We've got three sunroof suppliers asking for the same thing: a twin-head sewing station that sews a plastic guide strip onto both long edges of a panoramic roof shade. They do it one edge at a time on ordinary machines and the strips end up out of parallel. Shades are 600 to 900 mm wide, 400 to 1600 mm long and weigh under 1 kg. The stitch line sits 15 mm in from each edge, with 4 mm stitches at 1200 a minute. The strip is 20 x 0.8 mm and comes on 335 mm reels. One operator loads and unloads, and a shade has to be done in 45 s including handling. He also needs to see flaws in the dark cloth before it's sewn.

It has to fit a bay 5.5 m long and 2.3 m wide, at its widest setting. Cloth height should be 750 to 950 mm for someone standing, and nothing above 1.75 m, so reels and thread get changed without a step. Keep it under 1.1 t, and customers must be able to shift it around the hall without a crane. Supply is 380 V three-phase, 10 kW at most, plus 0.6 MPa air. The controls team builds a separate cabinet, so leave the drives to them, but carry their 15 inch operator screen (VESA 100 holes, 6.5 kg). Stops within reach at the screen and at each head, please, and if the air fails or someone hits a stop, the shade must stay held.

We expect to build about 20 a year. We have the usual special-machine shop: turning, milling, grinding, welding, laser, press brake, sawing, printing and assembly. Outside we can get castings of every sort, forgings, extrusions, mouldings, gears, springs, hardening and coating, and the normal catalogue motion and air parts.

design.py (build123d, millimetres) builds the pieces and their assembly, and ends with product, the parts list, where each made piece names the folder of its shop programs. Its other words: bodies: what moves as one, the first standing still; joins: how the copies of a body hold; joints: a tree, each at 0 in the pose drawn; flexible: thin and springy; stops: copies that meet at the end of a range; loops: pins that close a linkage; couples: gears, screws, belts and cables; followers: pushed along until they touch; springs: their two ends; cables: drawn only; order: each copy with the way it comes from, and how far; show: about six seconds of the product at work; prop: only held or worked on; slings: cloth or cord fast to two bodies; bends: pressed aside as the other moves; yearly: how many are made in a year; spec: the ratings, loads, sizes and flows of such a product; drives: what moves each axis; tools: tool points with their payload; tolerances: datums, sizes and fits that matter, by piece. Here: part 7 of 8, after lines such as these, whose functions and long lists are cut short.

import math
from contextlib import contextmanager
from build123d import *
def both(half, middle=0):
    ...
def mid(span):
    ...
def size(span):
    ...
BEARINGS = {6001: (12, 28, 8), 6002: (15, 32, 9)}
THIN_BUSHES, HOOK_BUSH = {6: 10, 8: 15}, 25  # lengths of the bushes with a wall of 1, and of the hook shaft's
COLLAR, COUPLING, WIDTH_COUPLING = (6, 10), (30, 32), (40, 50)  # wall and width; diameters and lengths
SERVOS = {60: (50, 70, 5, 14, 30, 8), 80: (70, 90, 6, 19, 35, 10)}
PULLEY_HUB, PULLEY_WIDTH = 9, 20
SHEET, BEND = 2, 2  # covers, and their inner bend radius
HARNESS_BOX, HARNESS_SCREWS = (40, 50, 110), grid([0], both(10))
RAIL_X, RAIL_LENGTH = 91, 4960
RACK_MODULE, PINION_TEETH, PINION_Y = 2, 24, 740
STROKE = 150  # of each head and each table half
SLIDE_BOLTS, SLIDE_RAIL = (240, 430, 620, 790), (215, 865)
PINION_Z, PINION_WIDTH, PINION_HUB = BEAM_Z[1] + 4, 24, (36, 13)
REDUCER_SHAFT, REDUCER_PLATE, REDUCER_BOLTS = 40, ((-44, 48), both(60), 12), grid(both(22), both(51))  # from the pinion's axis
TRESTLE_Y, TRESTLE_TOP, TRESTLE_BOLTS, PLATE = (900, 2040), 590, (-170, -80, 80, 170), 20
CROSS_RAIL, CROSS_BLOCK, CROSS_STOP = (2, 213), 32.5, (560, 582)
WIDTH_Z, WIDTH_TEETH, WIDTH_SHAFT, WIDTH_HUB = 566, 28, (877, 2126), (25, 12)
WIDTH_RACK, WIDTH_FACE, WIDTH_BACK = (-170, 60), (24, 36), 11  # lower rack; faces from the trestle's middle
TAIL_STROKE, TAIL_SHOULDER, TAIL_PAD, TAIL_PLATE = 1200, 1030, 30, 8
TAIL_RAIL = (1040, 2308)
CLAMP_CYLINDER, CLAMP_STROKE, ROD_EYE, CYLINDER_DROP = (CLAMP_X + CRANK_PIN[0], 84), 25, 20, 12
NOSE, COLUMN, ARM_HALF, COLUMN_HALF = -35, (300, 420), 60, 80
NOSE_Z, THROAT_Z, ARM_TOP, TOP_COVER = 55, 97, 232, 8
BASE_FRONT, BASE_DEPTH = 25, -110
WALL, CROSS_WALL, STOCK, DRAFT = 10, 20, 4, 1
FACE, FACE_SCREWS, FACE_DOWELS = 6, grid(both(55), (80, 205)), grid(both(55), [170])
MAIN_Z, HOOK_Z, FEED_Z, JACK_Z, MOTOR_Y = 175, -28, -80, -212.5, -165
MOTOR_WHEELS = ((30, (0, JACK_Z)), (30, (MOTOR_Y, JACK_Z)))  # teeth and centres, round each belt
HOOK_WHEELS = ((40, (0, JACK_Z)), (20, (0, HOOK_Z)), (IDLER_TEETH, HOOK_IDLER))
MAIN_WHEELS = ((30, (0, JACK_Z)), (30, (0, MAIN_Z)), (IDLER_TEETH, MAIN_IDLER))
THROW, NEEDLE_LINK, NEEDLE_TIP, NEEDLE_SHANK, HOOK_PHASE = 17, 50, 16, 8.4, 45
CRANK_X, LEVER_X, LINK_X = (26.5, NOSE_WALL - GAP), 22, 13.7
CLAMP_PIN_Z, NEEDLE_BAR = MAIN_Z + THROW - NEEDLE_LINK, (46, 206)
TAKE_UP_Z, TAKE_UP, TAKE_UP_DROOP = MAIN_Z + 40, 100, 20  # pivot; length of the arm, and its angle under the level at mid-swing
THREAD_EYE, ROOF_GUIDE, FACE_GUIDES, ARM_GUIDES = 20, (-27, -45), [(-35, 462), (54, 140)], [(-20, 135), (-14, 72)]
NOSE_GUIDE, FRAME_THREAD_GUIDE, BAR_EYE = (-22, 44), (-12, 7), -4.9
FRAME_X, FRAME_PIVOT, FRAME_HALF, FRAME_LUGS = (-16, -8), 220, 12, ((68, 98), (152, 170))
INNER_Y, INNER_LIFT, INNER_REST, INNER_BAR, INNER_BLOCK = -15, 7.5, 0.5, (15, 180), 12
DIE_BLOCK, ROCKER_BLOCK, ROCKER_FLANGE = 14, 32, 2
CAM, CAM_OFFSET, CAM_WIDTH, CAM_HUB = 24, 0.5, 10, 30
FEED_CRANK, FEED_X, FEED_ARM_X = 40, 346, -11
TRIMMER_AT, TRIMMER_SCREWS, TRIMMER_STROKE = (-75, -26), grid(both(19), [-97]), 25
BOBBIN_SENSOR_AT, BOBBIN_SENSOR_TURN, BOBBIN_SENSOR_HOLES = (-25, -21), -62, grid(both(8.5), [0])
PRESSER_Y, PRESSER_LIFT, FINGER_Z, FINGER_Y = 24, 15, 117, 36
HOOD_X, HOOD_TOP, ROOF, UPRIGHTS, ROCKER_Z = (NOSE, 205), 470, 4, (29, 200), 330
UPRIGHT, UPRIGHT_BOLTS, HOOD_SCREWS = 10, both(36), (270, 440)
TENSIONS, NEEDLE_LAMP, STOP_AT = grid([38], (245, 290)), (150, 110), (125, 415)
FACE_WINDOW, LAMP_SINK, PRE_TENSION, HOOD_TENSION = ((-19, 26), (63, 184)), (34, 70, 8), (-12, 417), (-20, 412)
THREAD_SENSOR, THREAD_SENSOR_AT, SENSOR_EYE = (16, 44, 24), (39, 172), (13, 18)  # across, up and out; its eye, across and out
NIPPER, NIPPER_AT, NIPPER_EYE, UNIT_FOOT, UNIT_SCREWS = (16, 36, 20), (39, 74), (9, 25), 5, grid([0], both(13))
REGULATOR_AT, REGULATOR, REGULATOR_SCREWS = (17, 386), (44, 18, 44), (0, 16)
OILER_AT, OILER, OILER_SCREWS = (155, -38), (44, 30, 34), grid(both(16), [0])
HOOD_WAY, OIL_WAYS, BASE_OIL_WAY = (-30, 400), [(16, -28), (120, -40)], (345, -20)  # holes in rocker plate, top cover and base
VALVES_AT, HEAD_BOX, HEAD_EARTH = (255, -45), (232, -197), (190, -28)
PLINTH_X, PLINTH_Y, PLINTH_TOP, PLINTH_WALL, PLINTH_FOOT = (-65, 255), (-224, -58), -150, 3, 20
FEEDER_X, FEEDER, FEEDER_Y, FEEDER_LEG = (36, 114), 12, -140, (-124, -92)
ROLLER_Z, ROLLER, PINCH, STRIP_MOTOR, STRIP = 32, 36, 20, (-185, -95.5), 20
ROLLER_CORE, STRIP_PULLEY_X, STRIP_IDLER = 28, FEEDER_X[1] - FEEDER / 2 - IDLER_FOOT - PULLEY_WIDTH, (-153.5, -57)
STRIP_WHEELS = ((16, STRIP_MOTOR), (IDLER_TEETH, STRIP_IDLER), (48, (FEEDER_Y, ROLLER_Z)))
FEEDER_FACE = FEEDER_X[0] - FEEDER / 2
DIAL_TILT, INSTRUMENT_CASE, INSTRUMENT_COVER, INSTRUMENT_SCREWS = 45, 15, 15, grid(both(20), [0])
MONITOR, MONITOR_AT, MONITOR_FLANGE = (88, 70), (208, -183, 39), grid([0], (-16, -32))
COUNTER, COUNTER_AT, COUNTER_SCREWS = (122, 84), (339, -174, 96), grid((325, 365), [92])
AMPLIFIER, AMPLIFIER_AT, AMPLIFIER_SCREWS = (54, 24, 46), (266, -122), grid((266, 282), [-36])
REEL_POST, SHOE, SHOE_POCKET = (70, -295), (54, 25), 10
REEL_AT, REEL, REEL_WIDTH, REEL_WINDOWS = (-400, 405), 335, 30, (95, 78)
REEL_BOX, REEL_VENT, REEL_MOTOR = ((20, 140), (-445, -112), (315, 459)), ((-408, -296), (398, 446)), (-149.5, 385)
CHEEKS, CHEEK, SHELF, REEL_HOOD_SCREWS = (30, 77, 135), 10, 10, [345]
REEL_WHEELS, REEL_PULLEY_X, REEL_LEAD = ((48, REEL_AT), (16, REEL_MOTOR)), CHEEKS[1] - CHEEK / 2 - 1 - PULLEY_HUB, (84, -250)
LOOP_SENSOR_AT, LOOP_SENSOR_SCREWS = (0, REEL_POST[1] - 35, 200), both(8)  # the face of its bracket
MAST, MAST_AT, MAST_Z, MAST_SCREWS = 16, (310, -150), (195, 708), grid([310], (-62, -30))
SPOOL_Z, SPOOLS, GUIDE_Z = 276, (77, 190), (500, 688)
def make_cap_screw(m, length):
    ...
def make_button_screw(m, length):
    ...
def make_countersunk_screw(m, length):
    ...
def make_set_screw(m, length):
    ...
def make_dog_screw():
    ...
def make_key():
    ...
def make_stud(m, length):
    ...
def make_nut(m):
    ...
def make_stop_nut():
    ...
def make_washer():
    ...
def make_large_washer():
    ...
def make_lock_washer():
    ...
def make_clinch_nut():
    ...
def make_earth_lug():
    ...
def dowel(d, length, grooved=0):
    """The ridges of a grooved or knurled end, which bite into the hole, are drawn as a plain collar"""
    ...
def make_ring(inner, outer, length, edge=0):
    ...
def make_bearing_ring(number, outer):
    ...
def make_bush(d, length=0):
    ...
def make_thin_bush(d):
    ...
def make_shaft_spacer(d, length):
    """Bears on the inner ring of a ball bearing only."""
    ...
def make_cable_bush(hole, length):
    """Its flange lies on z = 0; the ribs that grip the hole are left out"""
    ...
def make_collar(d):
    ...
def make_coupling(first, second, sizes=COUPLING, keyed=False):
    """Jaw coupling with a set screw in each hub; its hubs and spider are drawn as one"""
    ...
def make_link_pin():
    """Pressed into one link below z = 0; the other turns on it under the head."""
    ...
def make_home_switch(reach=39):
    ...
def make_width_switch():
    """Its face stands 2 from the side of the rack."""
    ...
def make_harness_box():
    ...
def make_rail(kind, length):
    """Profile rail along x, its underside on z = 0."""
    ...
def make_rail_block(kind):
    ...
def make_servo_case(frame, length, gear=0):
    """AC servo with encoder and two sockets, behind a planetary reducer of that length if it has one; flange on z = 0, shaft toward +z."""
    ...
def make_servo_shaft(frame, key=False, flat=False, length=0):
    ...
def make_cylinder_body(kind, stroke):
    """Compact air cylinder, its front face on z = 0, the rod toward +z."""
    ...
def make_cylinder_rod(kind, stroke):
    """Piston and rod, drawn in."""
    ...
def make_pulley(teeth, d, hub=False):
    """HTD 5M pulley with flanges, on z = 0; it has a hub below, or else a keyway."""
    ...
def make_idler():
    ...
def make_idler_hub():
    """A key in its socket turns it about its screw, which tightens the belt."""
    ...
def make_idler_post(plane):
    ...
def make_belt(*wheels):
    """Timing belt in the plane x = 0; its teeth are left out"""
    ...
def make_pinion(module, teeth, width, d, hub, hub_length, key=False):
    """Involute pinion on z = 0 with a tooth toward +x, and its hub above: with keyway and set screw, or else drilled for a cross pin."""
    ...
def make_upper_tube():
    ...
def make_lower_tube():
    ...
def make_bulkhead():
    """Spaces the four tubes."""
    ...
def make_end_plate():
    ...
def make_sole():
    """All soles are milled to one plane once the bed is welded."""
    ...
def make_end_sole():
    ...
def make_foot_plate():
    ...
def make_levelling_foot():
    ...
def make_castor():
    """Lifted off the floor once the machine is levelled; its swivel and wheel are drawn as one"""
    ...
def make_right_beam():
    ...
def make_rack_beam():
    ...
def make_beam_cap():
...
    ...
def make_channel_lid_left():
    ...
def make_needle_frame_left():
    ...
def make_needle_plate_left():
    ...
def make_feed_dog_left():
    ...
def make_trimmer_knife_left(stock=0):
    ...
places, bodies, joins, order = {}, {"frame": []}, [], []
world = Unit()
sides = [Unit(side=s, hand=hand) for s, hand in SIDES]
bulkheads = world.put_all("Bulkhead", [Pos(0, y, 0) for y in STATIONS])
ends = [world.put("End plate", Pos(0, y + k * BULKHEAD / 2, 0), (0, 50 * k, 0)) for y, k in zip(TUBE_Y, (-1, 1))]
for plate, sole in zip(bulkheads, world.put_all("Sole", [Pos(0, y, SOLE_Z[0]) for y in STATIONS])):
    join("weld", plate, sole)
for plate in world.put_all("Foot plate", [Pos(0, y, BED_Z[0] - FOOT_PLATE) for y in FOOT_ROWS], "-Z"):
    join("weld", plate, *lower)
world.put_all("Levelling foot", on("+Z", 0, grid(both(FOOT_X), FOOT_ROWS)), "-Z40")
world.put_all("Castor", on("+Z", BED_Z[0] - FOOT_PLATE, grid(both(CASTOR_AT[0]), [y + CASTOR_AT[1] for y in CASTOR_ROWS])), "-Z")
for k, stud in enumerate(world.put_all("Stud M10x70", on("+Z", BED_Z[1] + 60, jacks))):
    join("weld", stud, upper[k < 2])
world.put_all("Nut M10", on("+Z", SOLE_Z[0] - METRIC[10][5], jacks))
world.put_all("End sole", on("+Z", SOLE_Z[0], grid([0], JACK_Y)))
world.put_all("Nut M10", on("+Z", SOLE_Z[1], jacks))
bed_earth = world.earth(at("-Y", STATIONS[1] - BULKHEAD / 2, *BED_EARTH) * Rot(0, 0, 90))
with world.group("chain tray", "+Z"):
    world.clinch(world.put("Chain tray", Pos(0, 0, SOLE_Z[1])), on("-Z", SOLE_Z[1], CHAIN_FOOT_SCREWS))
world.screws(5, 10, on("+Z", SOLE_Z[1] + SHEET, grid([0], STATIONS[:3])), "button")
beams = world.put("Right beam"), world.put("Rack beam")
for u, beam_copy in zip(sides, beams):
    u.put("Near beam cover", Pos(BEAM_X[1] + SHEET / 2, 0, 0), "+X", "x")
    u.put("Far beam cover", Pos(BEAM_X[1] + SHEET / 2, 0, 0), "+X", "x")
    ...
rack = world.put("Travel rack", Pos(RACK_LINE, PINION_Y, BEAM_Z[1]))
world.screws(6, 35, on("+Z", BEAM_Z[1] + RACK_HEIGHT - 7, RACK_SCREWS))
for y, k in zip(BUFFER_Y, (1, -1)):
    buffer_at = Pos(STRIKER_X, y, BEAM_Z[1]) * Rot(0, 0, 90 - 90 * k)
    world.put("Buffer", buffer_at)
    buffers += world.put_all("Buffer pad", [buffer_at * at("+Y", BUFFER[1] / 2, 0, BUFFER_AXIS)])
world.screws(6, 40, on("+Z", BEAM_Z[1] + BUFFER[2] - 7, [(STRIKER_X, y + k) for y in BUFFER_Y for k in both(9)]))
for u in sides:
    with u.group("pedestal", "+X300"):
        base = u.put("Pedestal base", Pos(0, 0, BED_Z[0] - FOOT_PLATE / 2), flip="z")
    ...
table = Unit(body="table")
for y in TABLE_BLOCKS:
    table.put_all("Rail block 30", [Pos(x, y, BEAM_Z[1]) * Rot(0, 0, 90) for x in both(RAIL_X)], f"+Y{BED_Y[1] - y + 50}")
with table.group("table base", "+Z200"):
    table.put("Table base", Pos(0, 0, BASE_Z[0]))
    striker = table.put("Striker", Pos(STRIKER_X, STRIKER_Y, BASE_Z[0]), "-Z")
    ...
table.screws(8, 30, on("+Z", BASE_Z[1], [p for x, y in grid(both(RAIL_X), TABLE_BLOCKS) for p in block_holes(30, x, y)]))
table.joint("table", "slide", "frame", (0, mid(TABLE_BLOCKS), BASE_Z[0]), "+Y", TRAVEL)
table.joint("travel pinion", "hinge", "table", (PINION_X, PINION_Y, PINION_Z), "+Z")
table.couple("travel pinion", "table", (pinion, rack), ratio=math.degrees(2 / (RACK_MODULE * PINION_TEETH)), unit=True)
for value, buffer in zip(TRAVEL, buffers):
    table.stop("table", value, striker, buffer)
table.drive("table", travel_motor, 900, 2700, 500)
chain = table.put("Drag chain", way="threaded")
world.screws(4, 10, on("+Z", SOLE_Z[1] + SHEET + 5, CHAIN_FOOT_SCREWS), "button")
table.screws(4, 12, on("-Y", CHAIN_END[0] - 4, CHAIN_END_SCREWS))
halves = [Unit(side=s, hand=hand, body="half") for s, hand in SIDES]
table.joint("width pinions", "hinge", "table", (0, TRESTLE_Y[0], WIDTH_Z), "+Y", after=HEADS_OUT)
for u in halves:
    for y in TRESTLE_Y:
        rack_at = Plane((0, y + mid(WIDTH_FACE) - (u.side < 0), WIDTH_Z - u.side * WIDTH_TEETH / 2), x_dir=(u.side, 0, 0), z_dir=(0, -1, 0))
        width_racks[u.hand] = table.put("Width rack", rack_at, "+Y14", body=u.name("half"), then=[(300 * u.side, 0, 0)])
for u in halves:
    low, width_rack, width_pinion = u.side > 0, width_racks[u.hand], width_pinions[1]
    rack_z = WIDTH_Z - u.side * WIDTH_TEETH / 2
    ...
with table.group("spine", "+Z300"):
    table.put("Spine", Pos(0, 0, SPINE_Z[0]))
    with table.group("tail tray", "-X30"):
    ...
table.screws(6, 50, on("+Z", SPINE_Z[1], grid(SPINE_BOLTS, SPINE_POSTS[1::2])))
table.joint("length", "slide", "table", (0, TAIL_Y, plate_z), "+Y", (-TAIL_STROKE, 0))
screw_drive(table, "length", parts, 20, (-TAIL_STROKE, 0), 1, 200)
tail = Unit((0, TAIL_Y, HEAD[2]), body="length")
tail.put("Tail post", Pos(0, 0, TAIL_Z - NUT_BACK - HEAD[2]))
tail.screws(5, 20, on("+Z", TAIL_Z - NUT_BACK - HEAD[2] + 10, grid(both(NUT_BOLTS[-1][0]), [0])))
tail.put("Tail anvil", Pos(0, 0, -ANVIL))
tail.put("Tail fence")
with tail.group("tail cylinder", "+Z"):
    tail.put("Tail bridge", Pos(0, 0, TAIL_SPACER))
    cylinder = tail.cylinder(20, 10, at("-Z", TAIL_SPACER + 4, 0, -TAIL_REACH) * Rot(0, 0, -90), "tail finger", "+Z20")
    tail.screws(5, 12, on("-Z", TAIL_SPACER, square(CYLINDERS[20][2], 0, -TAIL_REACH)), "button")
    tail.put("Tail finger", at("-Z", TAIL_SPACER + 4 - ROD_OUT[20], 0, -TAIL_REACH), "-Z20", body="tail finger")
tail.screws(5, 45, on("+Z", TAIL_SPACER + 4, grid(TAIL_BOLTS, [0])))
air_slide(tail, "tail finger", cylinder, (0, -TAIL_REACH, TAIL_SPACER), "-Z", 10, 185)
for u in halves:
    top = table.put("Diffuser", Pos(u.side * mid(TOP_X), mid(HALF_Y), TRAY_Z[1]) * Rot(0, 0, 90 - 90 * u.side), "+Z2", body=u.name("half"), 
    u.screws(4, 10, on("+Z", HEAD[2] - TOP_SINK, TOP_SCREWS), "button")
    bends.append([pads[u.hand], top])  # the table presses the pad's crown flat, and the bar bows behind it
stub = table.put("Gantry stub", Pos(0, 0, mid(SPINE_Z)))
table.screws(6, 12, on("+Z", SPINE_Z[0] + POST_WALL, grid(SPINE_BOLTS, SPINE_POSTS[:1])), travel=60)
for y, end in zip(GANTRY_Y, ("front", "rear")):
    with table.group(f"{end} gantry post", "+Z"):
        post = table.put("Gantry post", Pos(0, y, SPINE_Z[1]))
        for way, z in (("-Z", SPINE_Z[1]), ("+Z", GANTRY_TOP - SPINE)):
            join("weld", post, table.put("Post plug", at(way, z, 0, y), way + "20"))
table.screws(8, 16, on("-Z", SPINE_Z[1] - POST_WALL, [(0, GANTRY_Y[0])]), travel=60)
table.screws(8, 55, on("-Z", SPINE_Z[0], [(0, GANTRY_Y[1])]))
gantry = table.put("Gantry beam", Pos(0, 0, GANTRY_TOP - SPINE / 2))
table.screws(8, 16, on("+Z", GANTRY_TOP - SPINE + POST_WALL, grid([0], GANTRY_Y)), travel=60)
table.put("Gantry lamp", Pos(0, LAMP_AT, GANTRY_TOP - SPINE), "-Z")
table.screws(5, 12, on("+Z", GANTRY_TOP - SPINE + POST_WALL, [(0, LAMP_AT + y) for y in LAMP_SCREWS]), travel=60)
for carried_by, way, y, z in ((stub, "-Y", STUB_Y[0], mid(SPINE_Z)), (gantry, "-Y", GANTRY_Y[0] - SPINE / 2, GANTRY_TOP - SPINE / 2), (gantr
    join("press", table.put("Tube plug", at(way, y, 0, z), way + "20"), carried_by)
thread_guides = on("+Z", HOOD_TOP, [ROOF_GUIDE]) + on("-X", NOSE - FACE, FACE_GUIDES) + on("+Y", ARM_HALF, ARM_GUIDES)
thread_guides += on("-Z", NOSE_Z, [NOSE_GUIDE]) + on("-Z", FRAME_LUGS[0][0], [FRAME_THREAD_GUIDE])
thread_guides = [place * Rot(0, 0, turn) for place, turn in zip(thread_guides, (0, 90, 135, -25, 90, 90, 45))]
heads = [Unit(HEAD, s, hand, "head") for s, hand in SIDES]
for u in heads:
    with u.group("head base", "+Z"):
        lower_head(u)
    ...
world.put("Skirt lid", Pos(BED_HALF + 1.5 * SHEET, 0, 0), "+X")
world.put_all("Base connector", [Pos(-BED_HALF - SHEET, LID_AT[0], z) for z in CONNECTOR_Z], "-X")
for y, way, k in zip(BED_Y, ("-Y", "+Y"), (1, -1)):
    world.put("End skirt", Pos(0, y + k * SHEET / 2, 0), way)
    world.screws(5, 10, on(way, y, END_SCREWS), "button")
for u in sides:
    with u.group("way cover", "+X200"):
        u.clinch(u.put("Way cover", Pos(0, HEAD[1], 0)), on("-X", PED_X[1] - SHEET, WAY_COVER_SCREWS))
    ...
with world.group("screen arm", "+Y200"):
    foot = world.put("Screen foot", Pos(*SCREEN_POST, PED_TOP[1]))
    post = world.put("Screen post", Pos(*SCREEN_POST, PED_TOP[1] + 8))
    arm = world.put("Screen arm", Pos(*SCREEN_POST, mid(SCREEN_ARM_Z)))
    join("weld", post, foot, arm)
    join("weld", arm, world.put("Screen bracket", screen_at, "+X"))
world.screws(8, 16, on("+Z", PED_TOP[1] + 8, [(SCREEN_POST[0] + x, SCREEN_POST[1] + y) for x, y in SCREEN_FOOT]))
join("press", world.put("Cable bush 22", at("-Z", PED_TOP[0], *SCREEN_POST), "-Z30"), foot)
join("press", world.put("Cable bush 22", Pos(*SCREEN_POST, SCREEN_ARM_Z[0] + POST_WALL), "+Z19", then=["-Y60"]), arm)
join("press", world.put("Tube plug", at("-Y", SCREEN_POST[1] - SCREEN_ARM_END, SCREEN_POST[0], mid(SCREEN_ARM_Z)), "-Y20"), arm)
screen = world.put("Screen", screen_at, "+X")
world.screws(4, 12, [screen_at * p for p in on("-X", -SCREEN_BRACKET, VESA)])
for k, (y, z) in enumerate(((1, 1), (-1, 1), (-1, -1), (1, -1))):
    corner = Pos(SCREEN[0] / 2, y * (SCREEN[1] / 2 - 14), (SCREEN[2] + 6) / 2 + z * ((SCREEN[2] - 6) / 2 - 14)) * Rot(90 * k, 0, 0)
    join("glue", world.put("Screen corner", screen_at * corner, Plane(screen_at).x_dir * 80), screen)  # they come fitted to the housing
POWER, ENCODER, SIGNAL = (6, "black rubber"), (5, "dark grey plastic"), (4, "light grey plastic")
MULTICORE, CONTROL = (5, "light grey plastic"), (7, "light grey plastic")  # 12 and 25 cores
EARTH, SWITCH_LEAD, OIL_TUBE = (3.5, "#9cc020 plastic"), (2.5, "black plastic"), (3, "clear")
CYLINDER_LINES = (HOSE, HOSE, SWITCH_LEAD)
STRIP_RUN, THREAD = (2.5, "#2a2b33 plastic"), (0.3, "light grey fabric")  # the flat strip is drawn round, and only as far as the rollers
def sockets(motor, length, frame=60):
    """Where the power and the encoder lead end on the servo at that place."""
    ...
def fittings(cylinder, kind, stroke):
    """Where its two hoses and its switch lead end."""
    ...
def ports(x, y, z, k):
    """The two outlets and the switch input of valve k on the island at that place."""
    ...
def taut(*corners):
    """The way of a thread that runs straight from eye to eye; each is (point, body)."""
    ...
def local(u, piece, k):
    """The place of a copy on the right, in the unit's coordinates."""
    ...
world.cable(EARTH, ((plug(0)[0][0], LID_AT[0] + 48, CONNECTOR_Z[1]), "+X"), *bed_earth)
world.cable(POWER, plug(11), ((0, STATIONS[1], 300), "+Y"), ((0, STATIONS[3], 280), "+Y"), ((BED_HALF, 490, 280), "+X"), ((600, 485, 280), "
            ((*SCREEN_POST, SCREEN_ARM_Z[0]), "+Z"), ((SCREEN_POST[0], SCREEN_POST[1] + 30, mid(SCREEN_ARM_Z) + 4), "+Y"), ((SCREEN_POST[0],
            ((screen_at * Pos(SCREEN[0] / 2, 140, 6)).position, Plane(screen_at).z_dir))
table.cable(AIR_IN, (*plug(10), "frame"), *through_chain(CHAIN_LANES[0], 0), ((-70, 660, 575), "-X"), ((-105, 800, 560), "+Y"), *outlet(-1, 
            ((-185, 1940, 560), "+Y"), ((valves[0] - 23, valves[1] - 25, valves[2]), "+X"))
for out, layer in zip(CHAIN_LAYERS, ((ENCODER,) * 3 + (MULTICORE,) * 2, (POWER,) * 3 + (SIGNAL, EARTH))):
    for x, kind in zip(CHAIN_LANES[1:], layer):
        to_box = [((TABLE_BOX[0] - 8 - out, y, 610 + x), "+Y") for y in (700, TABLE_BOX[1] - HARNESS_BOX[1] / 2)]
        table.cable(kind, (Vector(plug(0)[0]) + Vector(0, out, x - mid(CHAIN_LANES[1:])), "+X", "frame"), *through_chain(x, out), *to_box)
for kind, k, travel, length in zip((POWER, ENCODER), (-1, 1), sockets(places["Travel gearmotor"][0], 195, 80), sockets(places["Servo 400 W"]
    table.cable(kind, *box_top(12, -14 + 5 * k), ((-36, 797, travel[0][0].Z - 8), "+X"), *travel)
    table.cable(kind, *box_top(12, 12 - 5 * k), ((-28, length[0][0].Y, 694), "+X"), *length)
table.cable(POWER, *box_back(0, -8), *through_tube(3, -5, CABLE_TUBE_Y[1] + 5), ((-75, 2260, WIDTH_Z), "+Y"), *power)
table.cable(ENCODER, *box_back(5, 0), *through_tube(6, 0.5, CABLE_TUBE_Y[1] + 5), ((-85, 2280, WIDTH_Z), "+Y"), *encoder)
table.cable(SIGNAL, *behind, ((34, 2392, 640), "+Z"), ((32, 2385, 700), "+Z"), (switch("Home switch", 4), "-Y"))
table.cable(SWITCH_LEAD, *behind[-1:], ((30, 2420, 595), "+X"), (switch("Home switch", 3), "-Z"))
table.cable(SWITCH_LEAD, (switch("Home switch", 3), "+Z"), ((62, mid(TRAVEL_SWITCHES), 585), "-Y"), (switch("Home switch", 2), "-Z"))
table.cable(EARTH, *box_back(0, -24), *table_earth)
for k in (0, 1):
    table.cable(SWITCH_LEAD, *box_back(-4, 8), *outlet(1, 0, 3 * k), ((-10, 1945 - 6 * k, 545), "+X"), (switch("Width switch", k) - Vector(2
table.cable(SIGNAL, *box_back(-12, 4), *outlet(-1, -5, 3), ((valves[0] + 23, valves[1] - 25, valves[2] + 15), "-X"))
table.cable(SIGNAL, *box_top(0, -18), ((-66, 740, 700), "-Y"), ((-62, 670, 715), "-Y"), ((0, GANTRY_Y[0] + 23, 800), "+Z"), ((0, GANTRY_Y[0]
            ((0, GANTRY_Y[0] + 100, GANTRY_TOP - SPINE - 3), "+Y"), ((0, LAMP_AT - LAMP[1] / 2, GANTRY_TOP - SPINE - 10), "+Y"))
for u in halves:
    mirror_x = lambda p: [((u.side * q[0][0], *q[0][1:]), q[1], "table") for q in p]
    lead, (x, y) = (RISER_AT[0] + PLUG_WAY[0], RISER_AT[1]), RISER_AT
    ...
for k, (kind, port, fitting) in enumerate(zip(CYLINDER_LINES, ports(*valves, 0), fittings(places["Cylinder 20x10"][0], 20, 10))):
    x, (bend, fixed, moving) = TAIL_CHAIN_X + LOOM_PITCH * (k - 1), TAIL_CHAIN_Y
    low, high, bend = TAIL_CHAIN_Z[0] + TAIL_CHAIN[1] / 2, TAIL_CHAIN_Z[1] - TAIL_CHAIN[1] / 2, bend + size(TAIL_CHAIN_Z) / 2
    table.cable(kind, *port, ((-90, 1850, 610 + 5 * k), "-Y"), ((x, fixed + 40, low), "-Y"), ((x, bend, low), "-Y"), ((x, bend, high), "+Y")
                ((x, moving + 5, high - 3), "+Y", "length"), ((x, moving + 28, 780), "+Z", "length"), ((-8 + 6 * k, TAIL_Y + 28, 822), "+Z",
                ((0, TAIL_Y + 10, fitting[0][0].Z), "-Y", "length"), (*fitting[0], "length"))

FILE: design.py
# Heads
for u in heads:
    (bx, by), top = HEAD_BOX, PLINTH_TOP + HARNESS_BOX[2]
    box_top = lambda x, y: [((bx + x, by + y, top), "+Z")]
    valves = (VALVES_AT[0], -COLUMN_HALF, VALVES_AT[1])
    for kind, k, shaft_motor, strip_motor in zip((POWER, ENCODER), (1, 0), sockets(local(u, "Servo 750 W", 0), 115, 80), sockets(local(u, "Servo 200 W", 0), 62)):
        u.cable(kind, ((bx + HARNESS_BOX[0] / 2, by + 15, -130 + 20 * k), "+X"), *shaft_motor)
        u.cable(kind, ((bx + 12 * k, by + HARNESS_BOX[1] / 2, STRIP_MOTOR[1]), "+Y"), ((bx - 18 - 7 * k, -122 + 16 * k, STRIP_MOTOR[1]), "-X"), *strip_motor)
    u.cable(CONTROL, ((bx - 14, by + HARNESS_BOX[1] / 2, -50), "+Y"), ((valves[0] - 23, -105, valves[2] + 15), "+X"))
    down_post = lambda x, z: [((x, REEL_POST[1] + 24, level), "-Z") for level in (130, -90)] + [((x + 45, -258, z), "+X"), ((bx - 50, -232, z), "+X"), ((bx - HARNESS_BOX[0] / 2, by - 20, z), "+X")]
    u.cable(POWER, ((110, REEL_MOTOR[0] - 29, REEL_MOTOR[1]), "-Y"), *[((*REEL_LEAD, REEL_BOX[2][0] + z), "-Z") for z in (SHELF + 4, -6)], *down_post(REEL_POST[0] + 5, -140))
    u.cable(EARTH, ((bx - HARNESS_BOX[0] / 2, by + 18, -62), "-X"), ((HEAD_EARTH[0], -110, -58), "+Y"), *head_earth)
    u.cable(SIGNAL, (Vector(LOOP_SENSOR_AT) - Vector(0, 30, 0), "-Y"), ((22, REEL_POST[1] - 66, 180), "+Y"), ((44, REEL_POST[1] + 10, 170), "+Y"), *down_post(REEL_POST[0] - 3, -146))
    # sensing heads: the piezo eyelet to the thread monitor, and the fibre at the bobbin to its amplifier
    monitor = lambda x: [((dial_plane(MONITOR_AT) * Pos(x, MONITOR[1] / 2, INSTRUMENT_CASE / 2)).position, -Plane(dial_plane(MONITOR_AT)).y_dir)]
    u.cable(SIGNAL, *box_top(-12, 15), ((bx - 12, -138, 40), "+Z"), *monitor(10))
    (y, z), face = THREAD_SENSOR_AT, NOSE - FACE
    u.cable(SWITCH_LEAD, ((face - 6, y, z - THREAD_SENSOR[1] / 2), "-Z"), ((face - 5, 56, 129), "+Y"), ((face + 12, 64, 129), "+X"), ((20, 64, 104), "+X"), ((90, 64, 100), "+X"),
            ((150, 40, 90), "-Y"), ((185, -100, 90), "-Y"), *monitor(-10))
    x, y = BOBBIN_SENSOR_AT
    fibre = [((x, y, HOOK_Z - 5), "-Z"), ((x + 8, -70, -86), "-Y"), ((25, -85, -86), "+X"), ((170, -85, -86), "+X"), ((207, -84, -50), "+Z"), ((207, -84, -8), "+Z")]
    # through the throat and up the back to the hood
    power, encoder = sockets(local(u, "Servo 200 W", 1), 62)
    hood_way = lambda y, z: [((UPRIGHTS[0] + x, HOOD_WAY[0] + y, HOOD_WAY[1] + z), "-X") for x in (UPRIGHT, -UPRIGHT / 2)]
    behind = [((255, -120, 14), "+Y"), ((255, 50, 20), "+Y"), ((255, 82, 110), "+Z"), ((255, 82, 250), "+Z")]
    u.loom(behind + [((UPRIGHTS[1] + 15, 0, ROCKER_Z), "-X"), ((UPRIGHTS[1] - 15, 0, ROCKER_Z), "-X")],
           (POWER, box_top(-3, 15), [((115, -10, 415), "-X")] + power), (ENCODER, box_top(5, 15), [((135, 0, 398), "-X")] + encoder),
           (SIGNAL, box_top(13, 15), [((160, 5, 400), "+Z"), ((STOP_AT[0] + 10, 35, STOP_AT[1]), "-X")]),
           (SWITCH_LEAD, box_top(5, 5), [((150, -20, 385), "-X"), *hood_way(4, -4), ((NOSE + 12, 10, 370), "-Z"), ((NOSE, *TENSIONS[1]), "-X")]))
    u.cable(SWITCH_LEAD, ((NOSE, *TENSIONS[1]), "+X"), ((NOSE + 12, TENSIONS[0][0], mid([z for _, z in TENSIONS])), "-Z"), ((NOSE, *TENSIONS[0]), "-X"))
    # oil, by wicks in tubes: to the rocker block, the crank with its link and die block, the needle frame, and the hook's bush, with a branch to the feed eccentric
    oiler = lambda k: [((OILER_AT[0] - 12 + 8 * k, OILER_AT[1], HOOD_TOP - ROOF - OILER[2]), "-Z")]
    down = lambda x, y: [((x, y, z), "-Z") for z in (ARM_TOP + 30, ARM_TOP - 5)]
    u.cable(OIL_TUBE, *oiler(0), *hood_way(4, 4), ((FRAME_X[1] + 1, 0, ROCKER_Z + ROCKER_BLOCK / 2 + 3), "-Z"))
    u.cable(OIL_TUBE, *oiler(1), *hood_way(-1, 0), *down(OIL_WAYS[0][0] + 2, OIL_WAYS[0][1]), ((LEVER_X - 2, -18, TAKE_UP_Z - 6), "-Z"))
    u.cable(OIL_TUBE, *oiler(2), *hood_way(-5, -3), *down(OIL_WAYS[0][0] - 2, OIL_WAYS[0][1]), ((0, INNER_Y / 2, FRAME_LUGS[1][1]), "-Z", "needle frame"))
    u.cable(OIL_TUBE, *oiler(3), ((150, -50, 340), "-Z"), *down(*OIL_WAYS[1]), ((260, -35, 130), "+X"), ((*BASE_OIL_WAY, 50), "-Z"), ((*BASE_OIL_WAY, -14), "-Z"),
            ((300, -30, -35), "-X"), ((90, -25, -22), "-X"), ((BASE_FRONT + CROSS_WALL + 2, -11, HOOK_Z + 3), "+Y"))
    u.cable(OIL_TUBE, ((*BASE_OIL_WAY, -14), "-Z"), ((FEED_X - 14, BASE_OIL_WAY[1], JACK_Z + 50), "-Z"), ((FEED_X - 1, -4, JACK_Z + CAM / 2), "+X"))
    to_face = [((240, -120, 14), "+Y"), ((235, 60, 20), "+Y")]
    u.cable(SIGNAL, *box_top(-12, 5), *to_face, ((170, 66, 200), "+Z"), ((60, 66, 330), "-X"), ((NOSE - FACE, 94, 330), (-0.3, 1, -0.2)), ((NOSE - 30, 165, 230), "-Z"),
            ((NOSE - 40, NEEDLE_LAMP[0], NEEDLE_LAMP[1] + 26), "-Z"))
    u.cable(SWITCH_LEAD, *box_top(-4, 5), *to_face, ((60, 64, 60), "-X"), ((NOSE + 4, 64, 62), "-X"), ((NOSE - FACE - 10, NIPPER_AT[0] + NIPPER[0] / 2, NIPPER_AT[1] - 6), "-Y"))
    if u.side > 0:
        for kind, start, x in ((SIGNAL, box_top(13, 5), -42), (SWITCH_LEAD, fibre, -36)):
            socket = dial_plane(COUNTER_AT) * Pos(x, 25, 0)
            u.cable(kind, *start, ((COUNTER_AT[0] + x - 14, -112, 60), "+Z"), (socket.position, Plane(socket).z_dir))
    else:
        for kind, start, x in ((SIGNAL, box_top(13, 5), 253), (SWITCH_LEAD, fibre, 246)):
            u.cable(kind, *start, ((x + 26, -70, 90), "+Z"), ((x + 18, -70, 200), "+Z"), ((x, -78, 245), "+Z"), ((x, AMPLIFIER_AT[1] + AMPLIFIER[1] / 2, 266), "-Y"))
    # air to the presser foot, the strip knife and the trimmer
    for k, (kind, port, fitting) in enumerate(zip(CYLINDER_LINES, ports(*valves, 1), fittings(local(u, "Cylinder 32x15", 0), 32, PRESSER_LIFT))):
        x = 280 + 5 * k
        way = [*port, ((x + 8, -148, -15), "+Z"), ((x, -100, 8), "+Y"), ((x, 60, 12), "+Y"), ((x - 45, 68, 130), "+Z"), ((x - 70, 68, 300), "+Z"), ((x - 120, 68, 490), "-X")]
        if k == 1:  # the air that presses the foot down passes its regulator
            (rx, rz), y = REGULATOR_AT, -ARM_HALF - SHEET - REGULATOR[1] / 2
            u.cable(kind, *way, ((120, -10, 500), "-Y"), ((105, y, 440), "-Z"), ((rx + REGULATOR[0] / 2, y, rz), "-X"))
            way = [((rx + 14, y, rz + REGULATOR[2] / 2), "+Z"), ((36, -72, 470), "+Z"), ((80, -60, 530), "+Z"), ((80, -10, 575), "+Y")]
        u.cable(kind, *way, ((55, PRESSER_Y, fitting[0][0].Z), "-X"), *fitting)
    for k, (kind, port, fitting) in enumerate(zip(CYLINDER_LINES, ports(*valves, 0), fittings(local(u, "Cylinder 20x10", 1), 20, 10))):
        u.cable(kind, *port, ((valves[0] - 5 * k, -152 + 6 * k, -15), "+Z"), ((200, -100, 45 + 6 * k), "-X"), ((110, -112, 90 + 5 * k), "-X"),
                ((28, -121, 90 + 5 * k), "-X"), ((8, -140, fitting[0][0].Z + 10), "-Z"), *fitting)
    for k, (kind, port, fitting) in enumerate(zip(CYLINDER_LINES, ports(*valves, -1), fittings(local(u, "Cylinder 12x25", 0), 12, TRIMMER_STROKE))):
        u.cable(kind, *port, ((215, -146, port[0][0][2] - 5), "-X"), ((150, -85, -68 - 6 * k), "-X"), ((25, -85, -68 - 6 * k), "-X"), *fitting)
    # the strip hangs from the reel to the rollers; the needle thread runs over its guides
    u.cable(STRIP_RUN, ((0, REEL_AT[0] + 141.5, REEL_AT[1]), "-Z"), ((0, -235, 150), "-Z"), ((0, FEEDER_Y - ROLLER / 2, ROLLER_Z + 14), "-Z"))
    x, guides = MAST_AT[0] + SPOOLS[1] + 10, [(place * Pos(0, 0, THREAD_EYE)).position for place in thread_guides]
    take_up = Vector(LEVER_X, 0, TAKE_UP_Z) + Vector(0, TAKE_UP, 0).rotate(Axis.X, -TAKE_UP_DROOP)
    eye = lambda centre, at_eye: (NOSE - FACE - at_eye[1], centre[0] + at_eye[0], centre[1])
    fixed = [(x, MAST_AT[1], SPOOL_Z + 140), (x, MAST_AT[1], GUIDE_Z[1] + 8), *guides[:2], (NOSE - FACE - 7, PRE_TENSION[0] - 8.5, PRE_TENSION[1] - 3),
             *[(NOSE - FACE - 7, y + 10.5, z) for y, z in TENSIONS[::-1]], eye(THREAD_SENSOR_AT, SENSOR_EYE), *guides[2:4]]
    u.cable(THREAD, *taut(*[(p, "head") for p in fixed], *[(take_up + Vector(k, 0, 0), "take-up") for k in both(5)], (guides[4], "head"),
                          (eye(NIPPER_AT, NIPPER_EYE), "head"), (guides[5], "head"),
                          (guides[6], "needle frame"), ((BAR_EYE, 0, NEEDLE_BAR[0] + 4), "needle bar"), ((-1.5, 0, NEEDLE_TIP + 4.5), "needle bar")))


def copies(name, piece):
    return [piece.moved(place) for place in places[name]]


if __name__ == "__main__":
    assembly = Compound(children=[
        *copies("Bulkhead", make_bulkhead()),  # Bulkhead
        *copies("Lower tube", make_lower_tube()),  # Lower tube
        *copies("Lower tube left", make_lower_tube_left()),  # Lower tube left
        *copies("Upper tube", make_upper_tube()),  # Upper tube
        *copies("Upper tube left", make_upper_tube_left()),  # Upper tube left
        *copies("End plate", make_end_plate()),  # End plate
        *copies("Sole", make_sole()),  # Sole
        *copies("Foot plate", make_foot_plate()),  # Foot plate
        *copies("Levelling foot", make_levelling_foot()),  # Levelling foot
        *copies("Castor", make_castor()),  # Castor
        *copies("End sole", make_end_sole()),  # End sole
        *copies("Earth lug", make_earth_lug()),  # Earth lug
        *copies("Chain tray", make_chain_tray()),  # Chain tray
        *copies("Clinch nut", make_clinch_nut()),  # Clinch nut
        *copies("Right beam", make_right_beam()),  # Right beam
        *copies("Rack beam", make_rack_beam()),  # Rack beam
        *copies("Near beam cover", make_near_beam_cover()),  # Near beam cover
        *copies("Far beam cover", make_far_beam_cover()),  # Far beam cover
        *copies("Beam bracket", make_beam_bracket()),  # Beam bracket
        *copies("Large washer", make_large_washer()),  # Large washer
        *copies("Bed rail", make_rail(30, RAIL_LENGTH)),  # Bed rail
        *copies("Beam cap", make_beam_cap()),  # Beam cap
        *copies("Travel rack", make_travel_rack()),  # Travel rack
        *copies("Buffer", make_buffer()),  # Buffer
        *copies("Buffer pad", make_buffer_pad()),  # Buffer pad
        *copies("Pedestal base", make_pedestal_base()),  # Pedestal base
        *copies("Pedestal post", make_pedestal_post()),  # Pedestal post
        *copies("Right pedestal top", make_right_pedestal_top()),  # Right pedestal top
        *copies("Tie plate", make_tie_plate()),  # Tie plate
        *copies("Standoff", make_standoff()),  # Standoff
        *copies("IO board", make_io_board()),  # IO board
        *copies("Slide bar", make_slide_bar()),  # Slide bar
        *copies("Slide rail", make_rail(20, size(SLIDE_RAIL))),  # Slide rail
        *copies("Rail block 20", make_rail_block(20)),  # Rail block 20
        *copies("Ball screw 20x5", make_ball_screw(STROKE)),  # Ball screw 20x5
        *copies("Ball nut 20x5", make_ball_nut()),  # Ball nut 20x5
        *copies("Nut block", make_nut_block()),  # Nut block
        *copies("Bumper", make_bumper()),  # Bumper
        *copies("Bearing block", make_bearing_block()),  # Bearing block
        *copies("Bearing 6002 outer", make_bearing_ring(6002, True)),  # Bearing 6002 outer
        *copies("Bearing 6002 inner", make_bearing_ring(6002, False)),  # Bearing 6002 inner
        *copies("Home switch", make_home_switch()),  # Home switch
        *copies("Bearing cap", make_bearing_cap()),  # Bearing cap
        *copies("Lock nut", make_lock_nut()),  # Lock nut
        *copies("Coupling 12", make_coupling(12, 14)),  # Coupling 12
        *copies("Motor seat", make_motor_seat()),  # Motor seat
        *copies("Servo 400 W", make_servo_case(60, 82)),  # Servo 400 W
        *copies("Servo 400 W shaft", make_servo_shaft(60)),  # Servo 400 W shaft
        *copies("Duct spacer", make_duct_spacer()),  # Duct spacer
        *copies("Duct cover", make_duct_cover()),  # Duct cover
        *copies("Cable bush 26", make_cable_bush(26, 6)),  # Cable bush 26
        *copies("Left pedestal top", make_left_pedestal_top()),  # Left pedestal top
        *copies("Duct cover left", make_duct_cover_left()),  # Duct cover left
        *copies("Rail block 30", make_rail_block(30)),  # Rail block 30
        *copies("Table base", make_table_base()),  # Table base
        *copies("Striker", make_striker()),  # Striker
        *copies("Trestle", make_trestle()),  # Trestle
        *copies("Cable tube", make_cable_tube()),  # Cable tube
        *copies("Conduit bush", make_conduit_bush()),  # Conduit bush
        *copies("Spacer 15x12.5", make_shaft_spacer(15, WIDTH_FACE[0] - 0.5 - WIDTH_HUB[1] + PLATE / 2 - BEARINGS[6002][2])),  # Spacer 15x12.5
        *copies("Width pinion", make_pinion(1, WIDTH_TEETH, size(WIDTH_FACE), 15, *WIDTH_HUB)),  # Width pinion
        *copies("Width shaft", make_width_shaft()),  # Width shaft
        *copies("Key", make_key()),  # Key
        *copies("Pinion pin", make_cross_pin(5, 24)),  # Pinion pin
        *copies("Spacer 15x1", make_shaft_spacer(15, 1)),  # Spacer 15x1
        *copies("Collar 15", make_collar(15)),  # Collar 15
        *copies("Rack shoe", make_rack_shoe()),  # Rack shoe
        *copies("Width switch", make_width_switch()),  # Width switch
        *copies("Nip guard", make_nip_guard()),  # Nip guard
        *copies("Width coupling", make_coupling(15, 14, WIDTH_COUPLING, True)),  # Width coupling
        *copies("Spine post", make_spine_post()),  # Spine post
        *copies("Width gearmotor", make_servo_case(60, 82, 60)),  # Width gearmotor
        *copies("Width gearmotor shaft", make_servo_shaft(60, key=True)),  # Width gearmotor shaft
        *copies("Stop pin", make_stop_pin()),  # Stop pin
        *copies("Valve island", make_valve_island()),  # Valve island
        *copies("Harness box", make_harness_box()),  # Harness box
        *copies("Reducer plate", make_reducer_plate()),  # Reducer plate
        *copies("Travel gearmotor", make_servo_case(80, 115, 80)),  # Travel gearmotor
        *copies("Travel gearmotor shaft", make_servo_shaft(80, key=True, length=REDUCER_SHAFT)),  # Travel gearmotor shaft
        *copies("Travel pinion", make_pinion(RACK_MODULE, PINION_TEETH, PINION_WIDTH, SERVOS[80][3], *PINION_HUB, True)),  # Travel pinion
        *copies("Pinion guard", make_pinion_guard()),  # Pinion guard
        *copies("Drag chain", make_drag_chain()),  # Drag chain
        *copies("Width rack", make_width_rack()),  # Width rack
        *copies("Cross rail", make_rail(15, size(CROSS_RAIL))),  # Cross rail
        *copies("Rail block 15", make_rail_block(15)),  # Rail block 15
        *copies("Cross stop", make_cross_stop()),  # Cross stop
        *copies("Front carrier", make_front_carrier()),  # Front carrier
        *copies("Rib", make_rib()),  # Rib
        *copies("Bush 20", make_bush(20)),  # Bush 20
        *copies("Cylinder spacer", make_ring(8.4, 16, CYLINDER_DROP)),  # Cylinder spacer
        *copies("Cylinder 50x25", make_cylinder_body(50, 25)),  # Cylinder 50x25
        *copies("Cylinder 50x25 rod", make_cylinder_rod(50, 25)),  # Cylinder 50x25 rod
        *copies("Rod eye", make_rod_eye()),  # Rod eye
        *copies("Low hanger", make_low_hanger()),  # Low hanger
        *copies("Rear carrier", make_rear_carrier()),  # Rear carrier
        *copies("Clamp crank", make_clamp_crank()),  # Clamp crank
        *copies("Clamp shaft", make_clamp_shaft()),  # Clamp shaft
        *copies("Cross pin", make_cross_pin()),  # Cross pin
        *copies("Cylinder link", make_cylinder_link()),  # Cylinder link
        *copies("Eye pin", make_eye_pin()),  # Eye pin
        *copies("Washer", make_washer()),  # Washer
        *copies("Stop nut", make_stop_nut()),  # Stop nut
        *copies("Light tray", make_light_tray()),  # Light tray
        *copies("Light bar", make_light_bar()),  # Light bar
        *copies("Tray end", make_tray_end()),  # Tray end
        *copies("Box back", make_box_back()),  # Box back
        *copies("Box dowel", dowel(4, 16)),  # Box dowel
        *copies("Arm shaft", make_arm_shaft()),  # Arm shaft

        *copies("Box link", make_box_link()),  # Box link
        *copies("Link pin", make_link_pin()),  # Link pin
        *copies("Box cup", make_box_cup()),  # Box cup
        *copies("Clamp arm", make_clamp_arm()),  # Clamp arm
        *copies("Clamp bar", make_clamp_bar()),  # Clamp bar
        *copies("Clamp pad", make_clamp_pad()),  # Clamp pad
        *copies("High hanger", make_high_hanger()),  # High hanger
        *copies("Light tray left", make_light_tray_left()),  # Light tray left
        *copies("Spine", make_spine()),  # Spine
        *copies("Tail tray", make_tail_tray()),  # Tail tray
        *copies("Tail rail", make_rail(15, size(TAIL_RAIL))),  # Tail rail
        *copies("Tail plate", make_tail_plate()),  # Tail plate
        *copies("Screw pad", make_screw_pad()),  # Screw pad
        *copies("Ball screw 20x20", make_ball_screw(TAIL_STROKE)),  # Ball screw 20x20
        *copies("Ball nut 20x20", make_ball_nut()),  # Ball nut 20x20
        *copies("Tail chain", make_tail_chain()),  # Tail chain
        *copies("Tail post", make_tail_post()),  # Tail post
        *copies("Tail anvil", make_tail_anvil()),  # Tail anvil
        *copies("Tail fence", make_tail_fence()),  # Tail fence
        *copies("Tail bridge", make_tail_bridge()),  # Tail bridge
        *copies("Cylinder 20x10", make_cylinder_body(20, 10)),  # Cylinder 20x10
        *copies("Cylinder 20x10 rod", make_cylinder_rod(20, 10)),  # Cylinder 20x10 rod
        *copies("Tail finger", make_tail_finger()),  # Tail finger
        *copies("Diffuser", make_diffuser()),  # Diffuser
        *copies("Gantry stub", make_gantry_stub()),  # Gantry stub
        *copies("Gantry post", make_gantry_post()),  # Gantry post
        *copies("Tray riser", make_tray_riser()),  # Tray riser
        *copies("Post plug", make_post_plug()),  # Post plug
        *copies("Gantry beam", make_gantry_beam()),  # Gantry beam
        *copies("Gantry lamp", make_gantry_lamp()),  # Gantry lamp
        *copies("Tube plug", make_tube_plug()),  # Tube plug
        *copies("Head base", make_head_base()),  # Head base
        *copies("Bush 10", make_bush(10)),  # Bush 10
        *copies("Bush 15x22x25", make_bush(15, HOOK_BUSH)),  # Bush 15x22x25
        *copies("Bush 15", make_bush(15)),  # Bush 15
        *copies("Dowel", make_dowel()),  # Dowel
        *copies("Hook shaft", make_hook_shaft()),  # Hook shaft
        *copies("Feed crank", make_feed_crank()),  # Feed crank
        *copies("Feed rod", make_feed_rod()),  # Feed rod
        *copies("Feed eccentric", make_feed_eccentric()),  # Feed eccentric
        *copies("Feed shaft", make_feed_shaft()),  # Feed shaft
        *copies("Jack shaft", make_jack_shaft()),  # Jack shaft
        *copies("Collar 10", make_collar(10)),  # Collar 10
        *copies("Hook", make_hook()),  # Hook
        *copies("Bobbin case", make_bobbin_case()),  # Bobbin case
        *copies("Feed arm", make_feed_arm()),  # Feed arm
        *copies("Feed dog", make_feed_dog()),  # Feed dog
        *copies("Oil pan", make_oil_pan()),  # Oil pan
        *copies("Drip mat", make_drip_mat()),  # Drip mat
        *copies("Saddle", make_saddle()),  # Saddle
        *copies("Saddle left", make_saddle_left()),  # Saddle left
        *copies("Motor plate", make_motor_plate()),  # Motor plate
        *copies("Servo 750 W", make_servo_case(80, 115)),  # Servo 750 W
        *copies("Servo 750 W shaft", make_servo_shaft(80, key=True)),  # Servo 750 W shaft
        *copies("Plinth", make_plinth()),  # Plinth
        *copies("Inner feeder plate", make_inner_feeder_plate()),  # Inner feeder plate
        *copies("Outer feeder plate", make_outer_feeder_plate()),  # Outer feeder plate
        *copies("Plate post", make_plate_post()),  # Plate post
        *copies("Bearing 6001 outer", make_bearing_ring(6001, True)),  # Bearing 6001 outer
        *copies("Bearing 6001 inner", make_bearing_ring(6001, False)),  # Bearing 6001 inner
        *copies("Servo 200 W", make_servo_case(60, 62)),  # Servo 200 W
        *copies("Servo 200 W shaft", make_servo_shaft(60, flat=True)),  # Servo 200 W shaft
        *copies("Pulley 16 bore 14", make_pulley(16, 14, True)),  # Pulley 16 bore 14
        *copies("Idler", make_idler()),  # Idler
        *copies("Idler hub", make_idler_hub()),  # Idler hub
        *copies("Spacer 12x40", make_shaft_spacer(12, STRIP_PULLEY_X - PULLEY_HUB - FEEDER_FACE - BEARINGS[6001][2])),  # Spacer 12x40
        *copies("Pulley 48 bore 12", make_pulley(48, 12, True)),  # Pulley 48 bore 12
        *copies("Strip belt", make_belt(*STRIP_WHEELS)),  # Strip belt
        *copies("Roller shaft", make_roller_shaft()),  # Roller shaft
        *copies("Collar 12", make_collar(12)),  # Collar 12
        *copies("Feed roller", make_feed_roller()),  # Feed roller
        *copies("Roller tyre", make_roller_tyre()),  # Roller tyre
        *copies("Spring block", make_spring_block()),  # Spring block
        *copies("Pinch spring", make_pinch_spring()),  # Pinch spring
        *copies("Pinch arm", make_pinch_arm()),  # Pinch arm
        *copies("Pinch roller", make_pinch_roller()),  # Pinch roller
        *copies("Pinch pin", make_pinch_pin()),  # Pinch pin
        *copies("Cutter bracket", make_cutter_bracket()),  # Cutter bracket
        *copies("Strip knife", make_strip_knife()),  # Strip knife
        *copies("Needle plate", make_needle_plate()),  # Needle plate
        *copies("Bobbin sensor", make_bobbin_sensor()),  # Bobbin sensor
        *copies("Shelf bracket", make_shelf_bracket()),  # Shelf bracket
        *copies("Cloth shelf", make_cloth_shelf()),  # Cloth shelf
        *copies("Counter-knife", make_counter_knife()),  # Counter-knife
        *copies("Trimmer bracket", make_trimmer_bracket()),  # Trimmer bracket
        *copies("Cylinder 12x25", make_cylinder_body(12, 25)),  # Cylinder 12x25
        *copies("Cylinder 12x25 rod", make_cylinder_rod(12, 25)),  # Cylinder 12x25 rod
        *copies("Trimmer knife", make_trimmer_knife()),  # Trimmer knife
        *copies("Knife guide", make_knife_guide()),  # Knife guide
        *copies("Strip channel", make_strip_channel()),  # Strip channel
        *copies("Lower knife", make_lower_knife()),  # Lower knife
        *copies("Channel lid", make_channel_lid()),  # Channel lid
        *copies("Strip chute", make_strip_chute()),  # Strip chute
        *copies("Belt guard", make_belt_guard()),  # Belt guard
        *copies("Head arm", make_head_arm()),  # Head arm
        *copies("Face dowel", dowel(3, 12)),  # Face dowel
        *copies("Bush 8", make_bush(8)),  # Bush 8
        *copies("Pivot boss", make_pivot_boss()),  # Pivot boss
        *copies("Lock washer", make_lock_washer()),  # Lock washer
        *copies("Main shaft", make_main_shaft()),  # Main shaft
        *copies("Needle crank", make_needle_crank()),  # Needle crank
        *copies("Take-up lever", make_take_up_lever()),  # Take-up lever
        *copies("Die block", make_die_block()),  # Die block
        *copies("Needle link", make_needle_link()),  # Needle link
        *copies("Crank pin", make_crank_pin()),  # Crank pin
        *copies("Top cover", make_top_cover()),  # Top cover
        *copies("Rocker plate", make_rocker_plate()),  # Rocker plate
        *copies("Hood end", make_hood_end()),  # Hood end
        *copies("Rocker eccentric", make_rocker_eccentric()),  # Rocker eccentric
        *copies("Rocker block", make_rocker_block()),  # Rocker block
        *copies("Presser guide", make_presser_guide()),  # Presser guide
        *copies("Hood roof", make_hood_roof()),  # Hood roof
        *copies("Cylinder 32x15", make_cylinder_body(32, 15)),  # Cylinder 32x15
        *copies("Cylinder 32x15 rod", make_cylinder_rod(32, 15)),  # Cylinder 32x15 rod
        *copies("Presser bar", make_presser_bar()),  # Presser bar
        *copies("Oiler", make_oiler()),  # Oiler
        *copies("Needle frame", make_needle_frame()),  # Needle frame
        *copies("Bush 8x10x15", make_thin_bush(8)),  # Bush 8x10x15
        *copies("Bush 6x8x10", make_thin_bush(6)),  # Bush 6x8x10
        *copies("Thread guide", make_thread_guide()),  # Thread guide
        *copies("Needle bar clamp", make_needle_bar_clamp()),  # Needle bar clamp
        *copies("Needle bar", make_needle_bar()),  # Needle bar
        *copies("Needle bar guide", make_needle_bar_guide()),  # Needle bar guide
        *copies("Needle", make_needle()),  # Needle
        *copies("Inner bar block", make_inner_bar_block()),  # Inner bar block
        *copies("Inner spring", make_inner_spring()),  # Inner spring
        *copies("Inner bar", make_inner_bar()),  # Inner bar
        *copies("Inner foot", make_inner_foot()),  # Inner foot
        *copies("Lifting pin", make_cross_pin(3, 20)),  # Lifting pin
        *copies("Frame guide", make_frame_guide()),  # Frame guide
        *copies("Frame pin", make_frame_pin()),  # Frame pin
        *copies("Face plate", make_face_plate()),  # Face plate
        *copies("Presser foot", make_presser_foot()),  # Presser foot
        *copies("Thread tension", make_thread_tension()),  # Thread tension
        *copies("Pre-tension", make_pre_tension()),  # Pre-tension
        *copies("Thread sensor", make_thread_sensor()),  # Thread sensor
        *copies("Thread nipper", make_thread_nipper()),  # Thread nipper
        *copies("Take-up guard", make_take_up_guard()),  # Take-up guard
        *copies("Needle lamp", make_needle_lamp()),  # Needle lamp
        *copies("Lamp sink", make_lamp_sink()),  # Lamp sink
        *copies("Hood front", make_hood_front()),  # Hood front
        *copies("Round plug", make_round_plug()),  # Round plug
        *copies("Square plug", make_square_plug()),  # Square plug
        *copies("Foot regulator", make_foot_regulator()),  # Foot regulator
        *copies("Rating plate", make_rating_plate()),  # Rating plate
        *copies("Hood back", make_hood_back()),  # Hood back
        *copies("Stop button", make_stop_button()),  # Stop button
        *copies("Button nut", make_button_nut()),  # Button nut
        *copies("Small side cover", make_small_side_cover()),  # Small side cover
        *copies("Large side cover", make_large_side_cover()),  # Large side cover
        *copies("Pulley 30 bore 19", make_pulley(30, 19)),  # Pulley 30 bore 19
        *copies("Pulley 30 bore 15", make_pulley(30, 15)),  # Pulley 30 bore 15
        *copies("Pulley 20 bore 15", make_pulley(20, 15)),  # Pulley 20 bore 15
        *copies("Pulley 40 bore 15", make_pulley(40, 15)),  # Pulley 40 bore 15
        *copies("Motor belt", make_belt(*MOTOR_WHEELS)),  # Motor belt
        *copies("Hook belt", make_belt(*HOOK_WHEELS)),  # Hook belt
        *copies("Main belt", make_belt(*MAIN_WHEELS)),  # Main belt
        *copies("Hook idler post", make_idler_post(1)),  # Hook idler post
        *copies("Main idler post", make_idler_post(2)),  # Main idler post
        *copies("Belt cover", make_belt_cover()),  # Belt cover
        *copies("Motor cover", make_motor_cover()),  # Motor cover
        *copies("Handwheel", make_handwheel()),  # Handwheel
        *copies("Monitor bracket", make_monitor_bracket()),  # Monitor bracket
        *copies("Thread monitor", make_instrument_cover(MONITOR)),  # Thread monitor
        *copies("Thread monitor case", make_instrument_case(MONITOR)),  # Thread monitor case
        *copies("Counter bracket", make_counter_bracket()),  # Counter bracket
        *copies("Bobbin counter", make_instrument_cover(COUNTER)),  # Bobbin counter
        *copies("Bobbin counter case", make_instrument_case(COUNTER)),  # Bobbin counter case
        *copies("Post shoe", make_post_shoe()),  # Post shoe
        *copies("Reel post", make_reel_post()),  # Reel post
        *copies("Slot nut", make_slot_nut()),  # Slot nut
        *copies("Sensor bracket", make_sensor_bracket()),  # Sensor bracket
        *copies("Loop sensor", make_loop_sensor()),  # Loop sensor
        *copies("Sensor nut", make_sensor_nut()),  # Sensor nut
        *copies("Reel shelf", make_reel_shelf()),  # Reel shelf
        *copies("Cable bush 12", make_cable_bush(12, 10)),  # Cable bush 12
        *copies("Spindle cheek", make_spindle_cheek()),  # Spindle cheek
        *copies("Motor cheek", make_motor_cheek()),  # Motor cheek
        *copies("Reel belt", make_belt(*REEL_WHEELS)),  # Reel belt
        *copies("Reel spindle", make_reel_spindle()),  # Reel spindle
        *copies("Reel motor", make_reel_motor()),  # Reel motor
        *copies("Reel motor shaft", make_reel_motor_shaft()),  # Reel motor shaft
        *copies("End cheek", make_end_cheek()),  # End cheek
        *copies("Reel vent", make_reel_vent()),  # Reel vent
        *copies("Reel hood", make_reel_hood()),  # Reel hood
        *copies("Reel", make_reel()),  # Reel
        *copies("Strip coil", make_strip_coil()),  # Strip coil
        *copies("Reel nut", make_reel_nut()),  # Reel nut
        *copies("Mast", make_mast()),  # Mast
        *copies("Mast holder", make_mast_holder()),  # Mast holder
        *copies("Spool arm", make_spool_arm()),  # Spool arm
        *copies("Spool pin", make_spool_pin()),  # Spool pin
        *copies("Spool plate", make_spool_plate()),  # Spool plate
        *copies("Thread cone", make_thread_cone()),  # Thread cone
        *copies("Lower guide arm", make_lower_guide_arm()),  # Lower guide arm
        *copies("Thread hook", make_thread_hook()),  # Thread hook
        *copies("Upper guide arm", make_upper_guide_arm()),  # Upper guide arm
        *copies("Mast cap", make_mast_cap()),  # Mast cap
        *copies("Bobbin", make_bobbin()),  # Bobbin
        *copies("Head base left", make_head_base_left()),  # Head base left
        *copies("Hook left", mirrored(make_hook())),  # Hook left
        *copies("Bobbin case left", mirrored(make_bobbin_case())),  # Bobbin case left
        *copies("Feed dog left", make_feed_dog_left()),  # Feed dog left
        *copies("Plinth left", make_plinth_left()),  # Plinth left
        *copies("Inner feeder plate left", make_inner_feeder_plate_left()),  # Inner feeder plate left
        *copies("Outer feeder plate left", make_outer_feeder_plate_left()),  # Outer feeder plate left
        *copies("Spring block left", make_spring_block_left()),  # Spring block left
        *copies("Needle plate left", make_needle_plate_left()),  # Needle plate left
        *copies("Trimmer knife left", make_trimmer_knife_left()),  # Trimmer knife left
        *copies("Strip channel left", make_strip_channel_left()),  # Strip channel left
        *copies("Channel lid left", make_channel_lid_left()),  # Channel lid left
        *copies("Belt guard left", make_belt_guard_left()),  # Belt guard left
        *copies("Head arm left", make_head_arm_left()),  # Head arm left
        *copies("Needle frame left", make_needle_frame_left()),  # Needle frame left
        *copies("Belt cover left", make_belt_cover_left()),  # Belt cover left
        *copies("Motor cover left", make_motor_cover_left()),  # Motor cover left
        *copies("Sensor amplifier", make_sensor_amplifier()),  # Sensor amplifier
        *copies("Amplifier plate", make_amplifier_plate()),  # Amplifier plate
        *copies("Bobbin left", mirrored(make_bobbin())),  # Bobbin left
        *copies("Near skirt", make_near_skirt()),  # Near skirt
        *copies("Far skirt", make_far_skirt()),  # Far skirt
        *copies("Connector skirt", make_connector_skirt()),  # Connector skirt
        *copies("Skirt lid", make_skirt_lid()),  # Skirt lid
        *copies("Base connector", make_base_connector()),  # Base connector
        *copies("End skirt", make_end_skirt()),  # End skirt
        *copies("Way cover", make_way_cover()),  # Way cover
        *copies("Pedestal cover", make_pedestal_cover()),  # Pedestal cover
        *copies("Green panel", make_green_panel()),  # Green panel
        *copies("Screen foot", make_screen_foot()),  # Screen foot
        *copies("Screen post", make_screen_post()),  # Screen post
        *copies("Screen arm", make_screen_arm()),  # Screen arm
        *copies("Screen bracket", make_screen_bracket()),  # Screen bracket
        *copies("Cable bush 22", make_cable_bush(22, 18)),  # Cable bush 22
        *copies("Screen", make_screen()),  # Screen
        *copies("Screen corner", make_screen_corner()),  # Screen corner
        *copies("Button screw M3x4", make_button_screw(3, 4)),  # Button screw M3x4
        *copies("Button screw M3x6", make_button_screw(3, 6)),  # Button screw M3x6
        *copies("Button screw M3x8", make_button_screw(3, 8)),  # Button screw M3x8
        *copies("Button screw M3x12", make_button_screw(3, 12)),  # Button screw M3x12
        *copies("Button screw M4x8", make_button_screw(4, 8)),  # Button screw M4x8
        *copies("Button screw M4x10", make_button_screw(4, 10)),  # Button screw M4x10
        *copies("Button screw M4x12", make_button_screw(4, 12)),  # Button screw M4x12
        *copies("Button screw M5x8", make_button_screw(5, 8)),  # Button screw M5x8
        *copies("Button screw M5x10", make_button_screw(5, 10)),  # Button screw M5x10
        *copies("Button screw M5x12", make_button_screw(5, 12)),  # Button screw M5x12
        *copies("Button screw M5x14", make_button_screw(5, 14)),  # Button screw M5x14
        *copies("Button screw M5x16", make_button_screw(5, 16)),  # Button screw M5x16
        *copies("Button screw M5x20", make_button_screw(5, 20)),  # Button screw M5x20
        *copies("Button screw M5x45", make_button_screw(5, 45)),  # Button screw M5x45
        *copies("Button screw M6x12", make_button_screw(6, 12)),  # Button screw M6x12
        *copies("Cap screw M3x6", make_cap_screw(3, 6)),  # Cap screw M3x6
        *copies("Cap screw M3x10", make_cap_screw(3, 10)),  # Cap screw M3x10
        *copies("Cap screw M4x12", make_cap_screw(4, 12)),  # Cap screw M4x12
        *copies("Cap screw M4x16", make_cap_screw(4, 16)),  # Cap screw M4x16
        *copies("Cap screw M4x20", make_cap_screw(4, 20)),  # Cap screw M4x20
        *copies("Cap screw M4x25", make_cap_screw(4, 25)),  # Cap screw M4x25
        *copies("Cap screw M4x30", make_cap_screw(4, 30)),  # Cap screw M4x30
        *copies("Cap screw M4x40", make_cap_screw(4, 40)),  # Cap screw M4x40
        *copies("Cap screw M4x50", make_cap_screw(4, 50)),  # Cap screw M4x50
        *copies("Cap screw M5x12", make_cap_screw(5, 12)),  # Cap screw M5x12
        *copies("Cap screw M5x16", make_cap_screw(5, 16)),  # Cap screw M5x16
        *copies("Cap screw M5x20", make_cap_screw(5, 20)),  # Cap screw M5x20
        *copies("Cap screw M5x30", make_cap_screw(5, 30)),  # Cap screw M5x30
        *copies("Cap screw M5x45", make_cap_screw(5, 45)),  # Cap screw M5x45
        *copies("Cap screw M5x50", make_cap_screw(5, 50)),  # Cap screw M5x50
        *copies("Cap screw M6x12", make_cap_screw(6, 12)),  # Cap screw M6x12
        *copies("Cap screw M6x14", make_cap_screw(6, 14)),  # Cap screw M6x14
        *copies("Cap screw M6x16", make_cap_screw(6, 16)),  # Cap screw M6x16
        *copies("Cap screw M6x20", make_cap_screw(6, 20)),  # Cap screw M6x20
        *copies("Cap screw M6x25", make_cap_screw(6, 25)),  # Cap screw M6x25
        *copies("Cap screw M6x30", make_cap_screw(6, 30)),  # Cap screw M6x30
        *copies("Cap screw M6x35", make_cap_screw(6, 35)),  # Cap screw M6x35
        *copies("Cap screw M6x40", make_cap_screw(6, 40)),  # Cap screw M6x40
        *copies("Cap screw M6x50", make_cap_screw(6, 50)),  # Cap screw M6x50
        *copies("Cap screw M6x70", make_cap_screw(6, 70)),  # Cap screw M6x70
        *copies("Cap screw M6x80", make_cap_screw(6, 80)),  # Cap screw M6x80
        *copies("Cap screw M8x16", make_cap_screw(8, 16)),  # Cap screw M8x16
        *copies("Cap screw M8x25", make_cap_screw(8, 25)),  # Cap screw M8x25
        *copies("Cap screw M8x30", make_cap_screw(8, 30)),  # Cap screw M8x30
        *copies("Cap screw M8x40", make_cap_screw(8, 40)),  # Cap screw M8x40
        *copies("Cap screw M8x45", make_cap_screw(8, 45)),  # Cap screw M8x45
        *copies("Cap screw M8x55", make_cap_screw(8, 55)),  # Cap screw M8x55
        *copies("Countersunk screw M3x8", make_countersunk_screw(3, 8)),  # Countersunk screw M3x8
        *copies("Countersunk screw M4x10", make_countersunk_screw(4, 10)),  # Countersunk screw M4x10
        *copies("Countersunk screw M4x12", make_countersunk_screw(4, 12)),  # Countersunk screw M4x12
        *copies("Countersunk screw M6x25", make_countersunk_screw(6, 25)),  # Countersunk screw M6x25
        *copies("Dog screw M5x8", make_dog_screw()),  # Dog screw M5x8
        *copies("Nut M10", make_nut(10)),  # Nut M10
        *copies("Set screw M3x3", make_set_screw(3, 3)),  # Set screw M3x3
        *copies("Set screw M5x5", make_set_screw(5, 5)),  # Set screw M5x5
        *copies("Stud M10x70", make_stud(10, 70)),  # Stud M10x70
    ])


def made(folder, material, finish):
    return {"folder": folder, "material": material, "finish": finish}
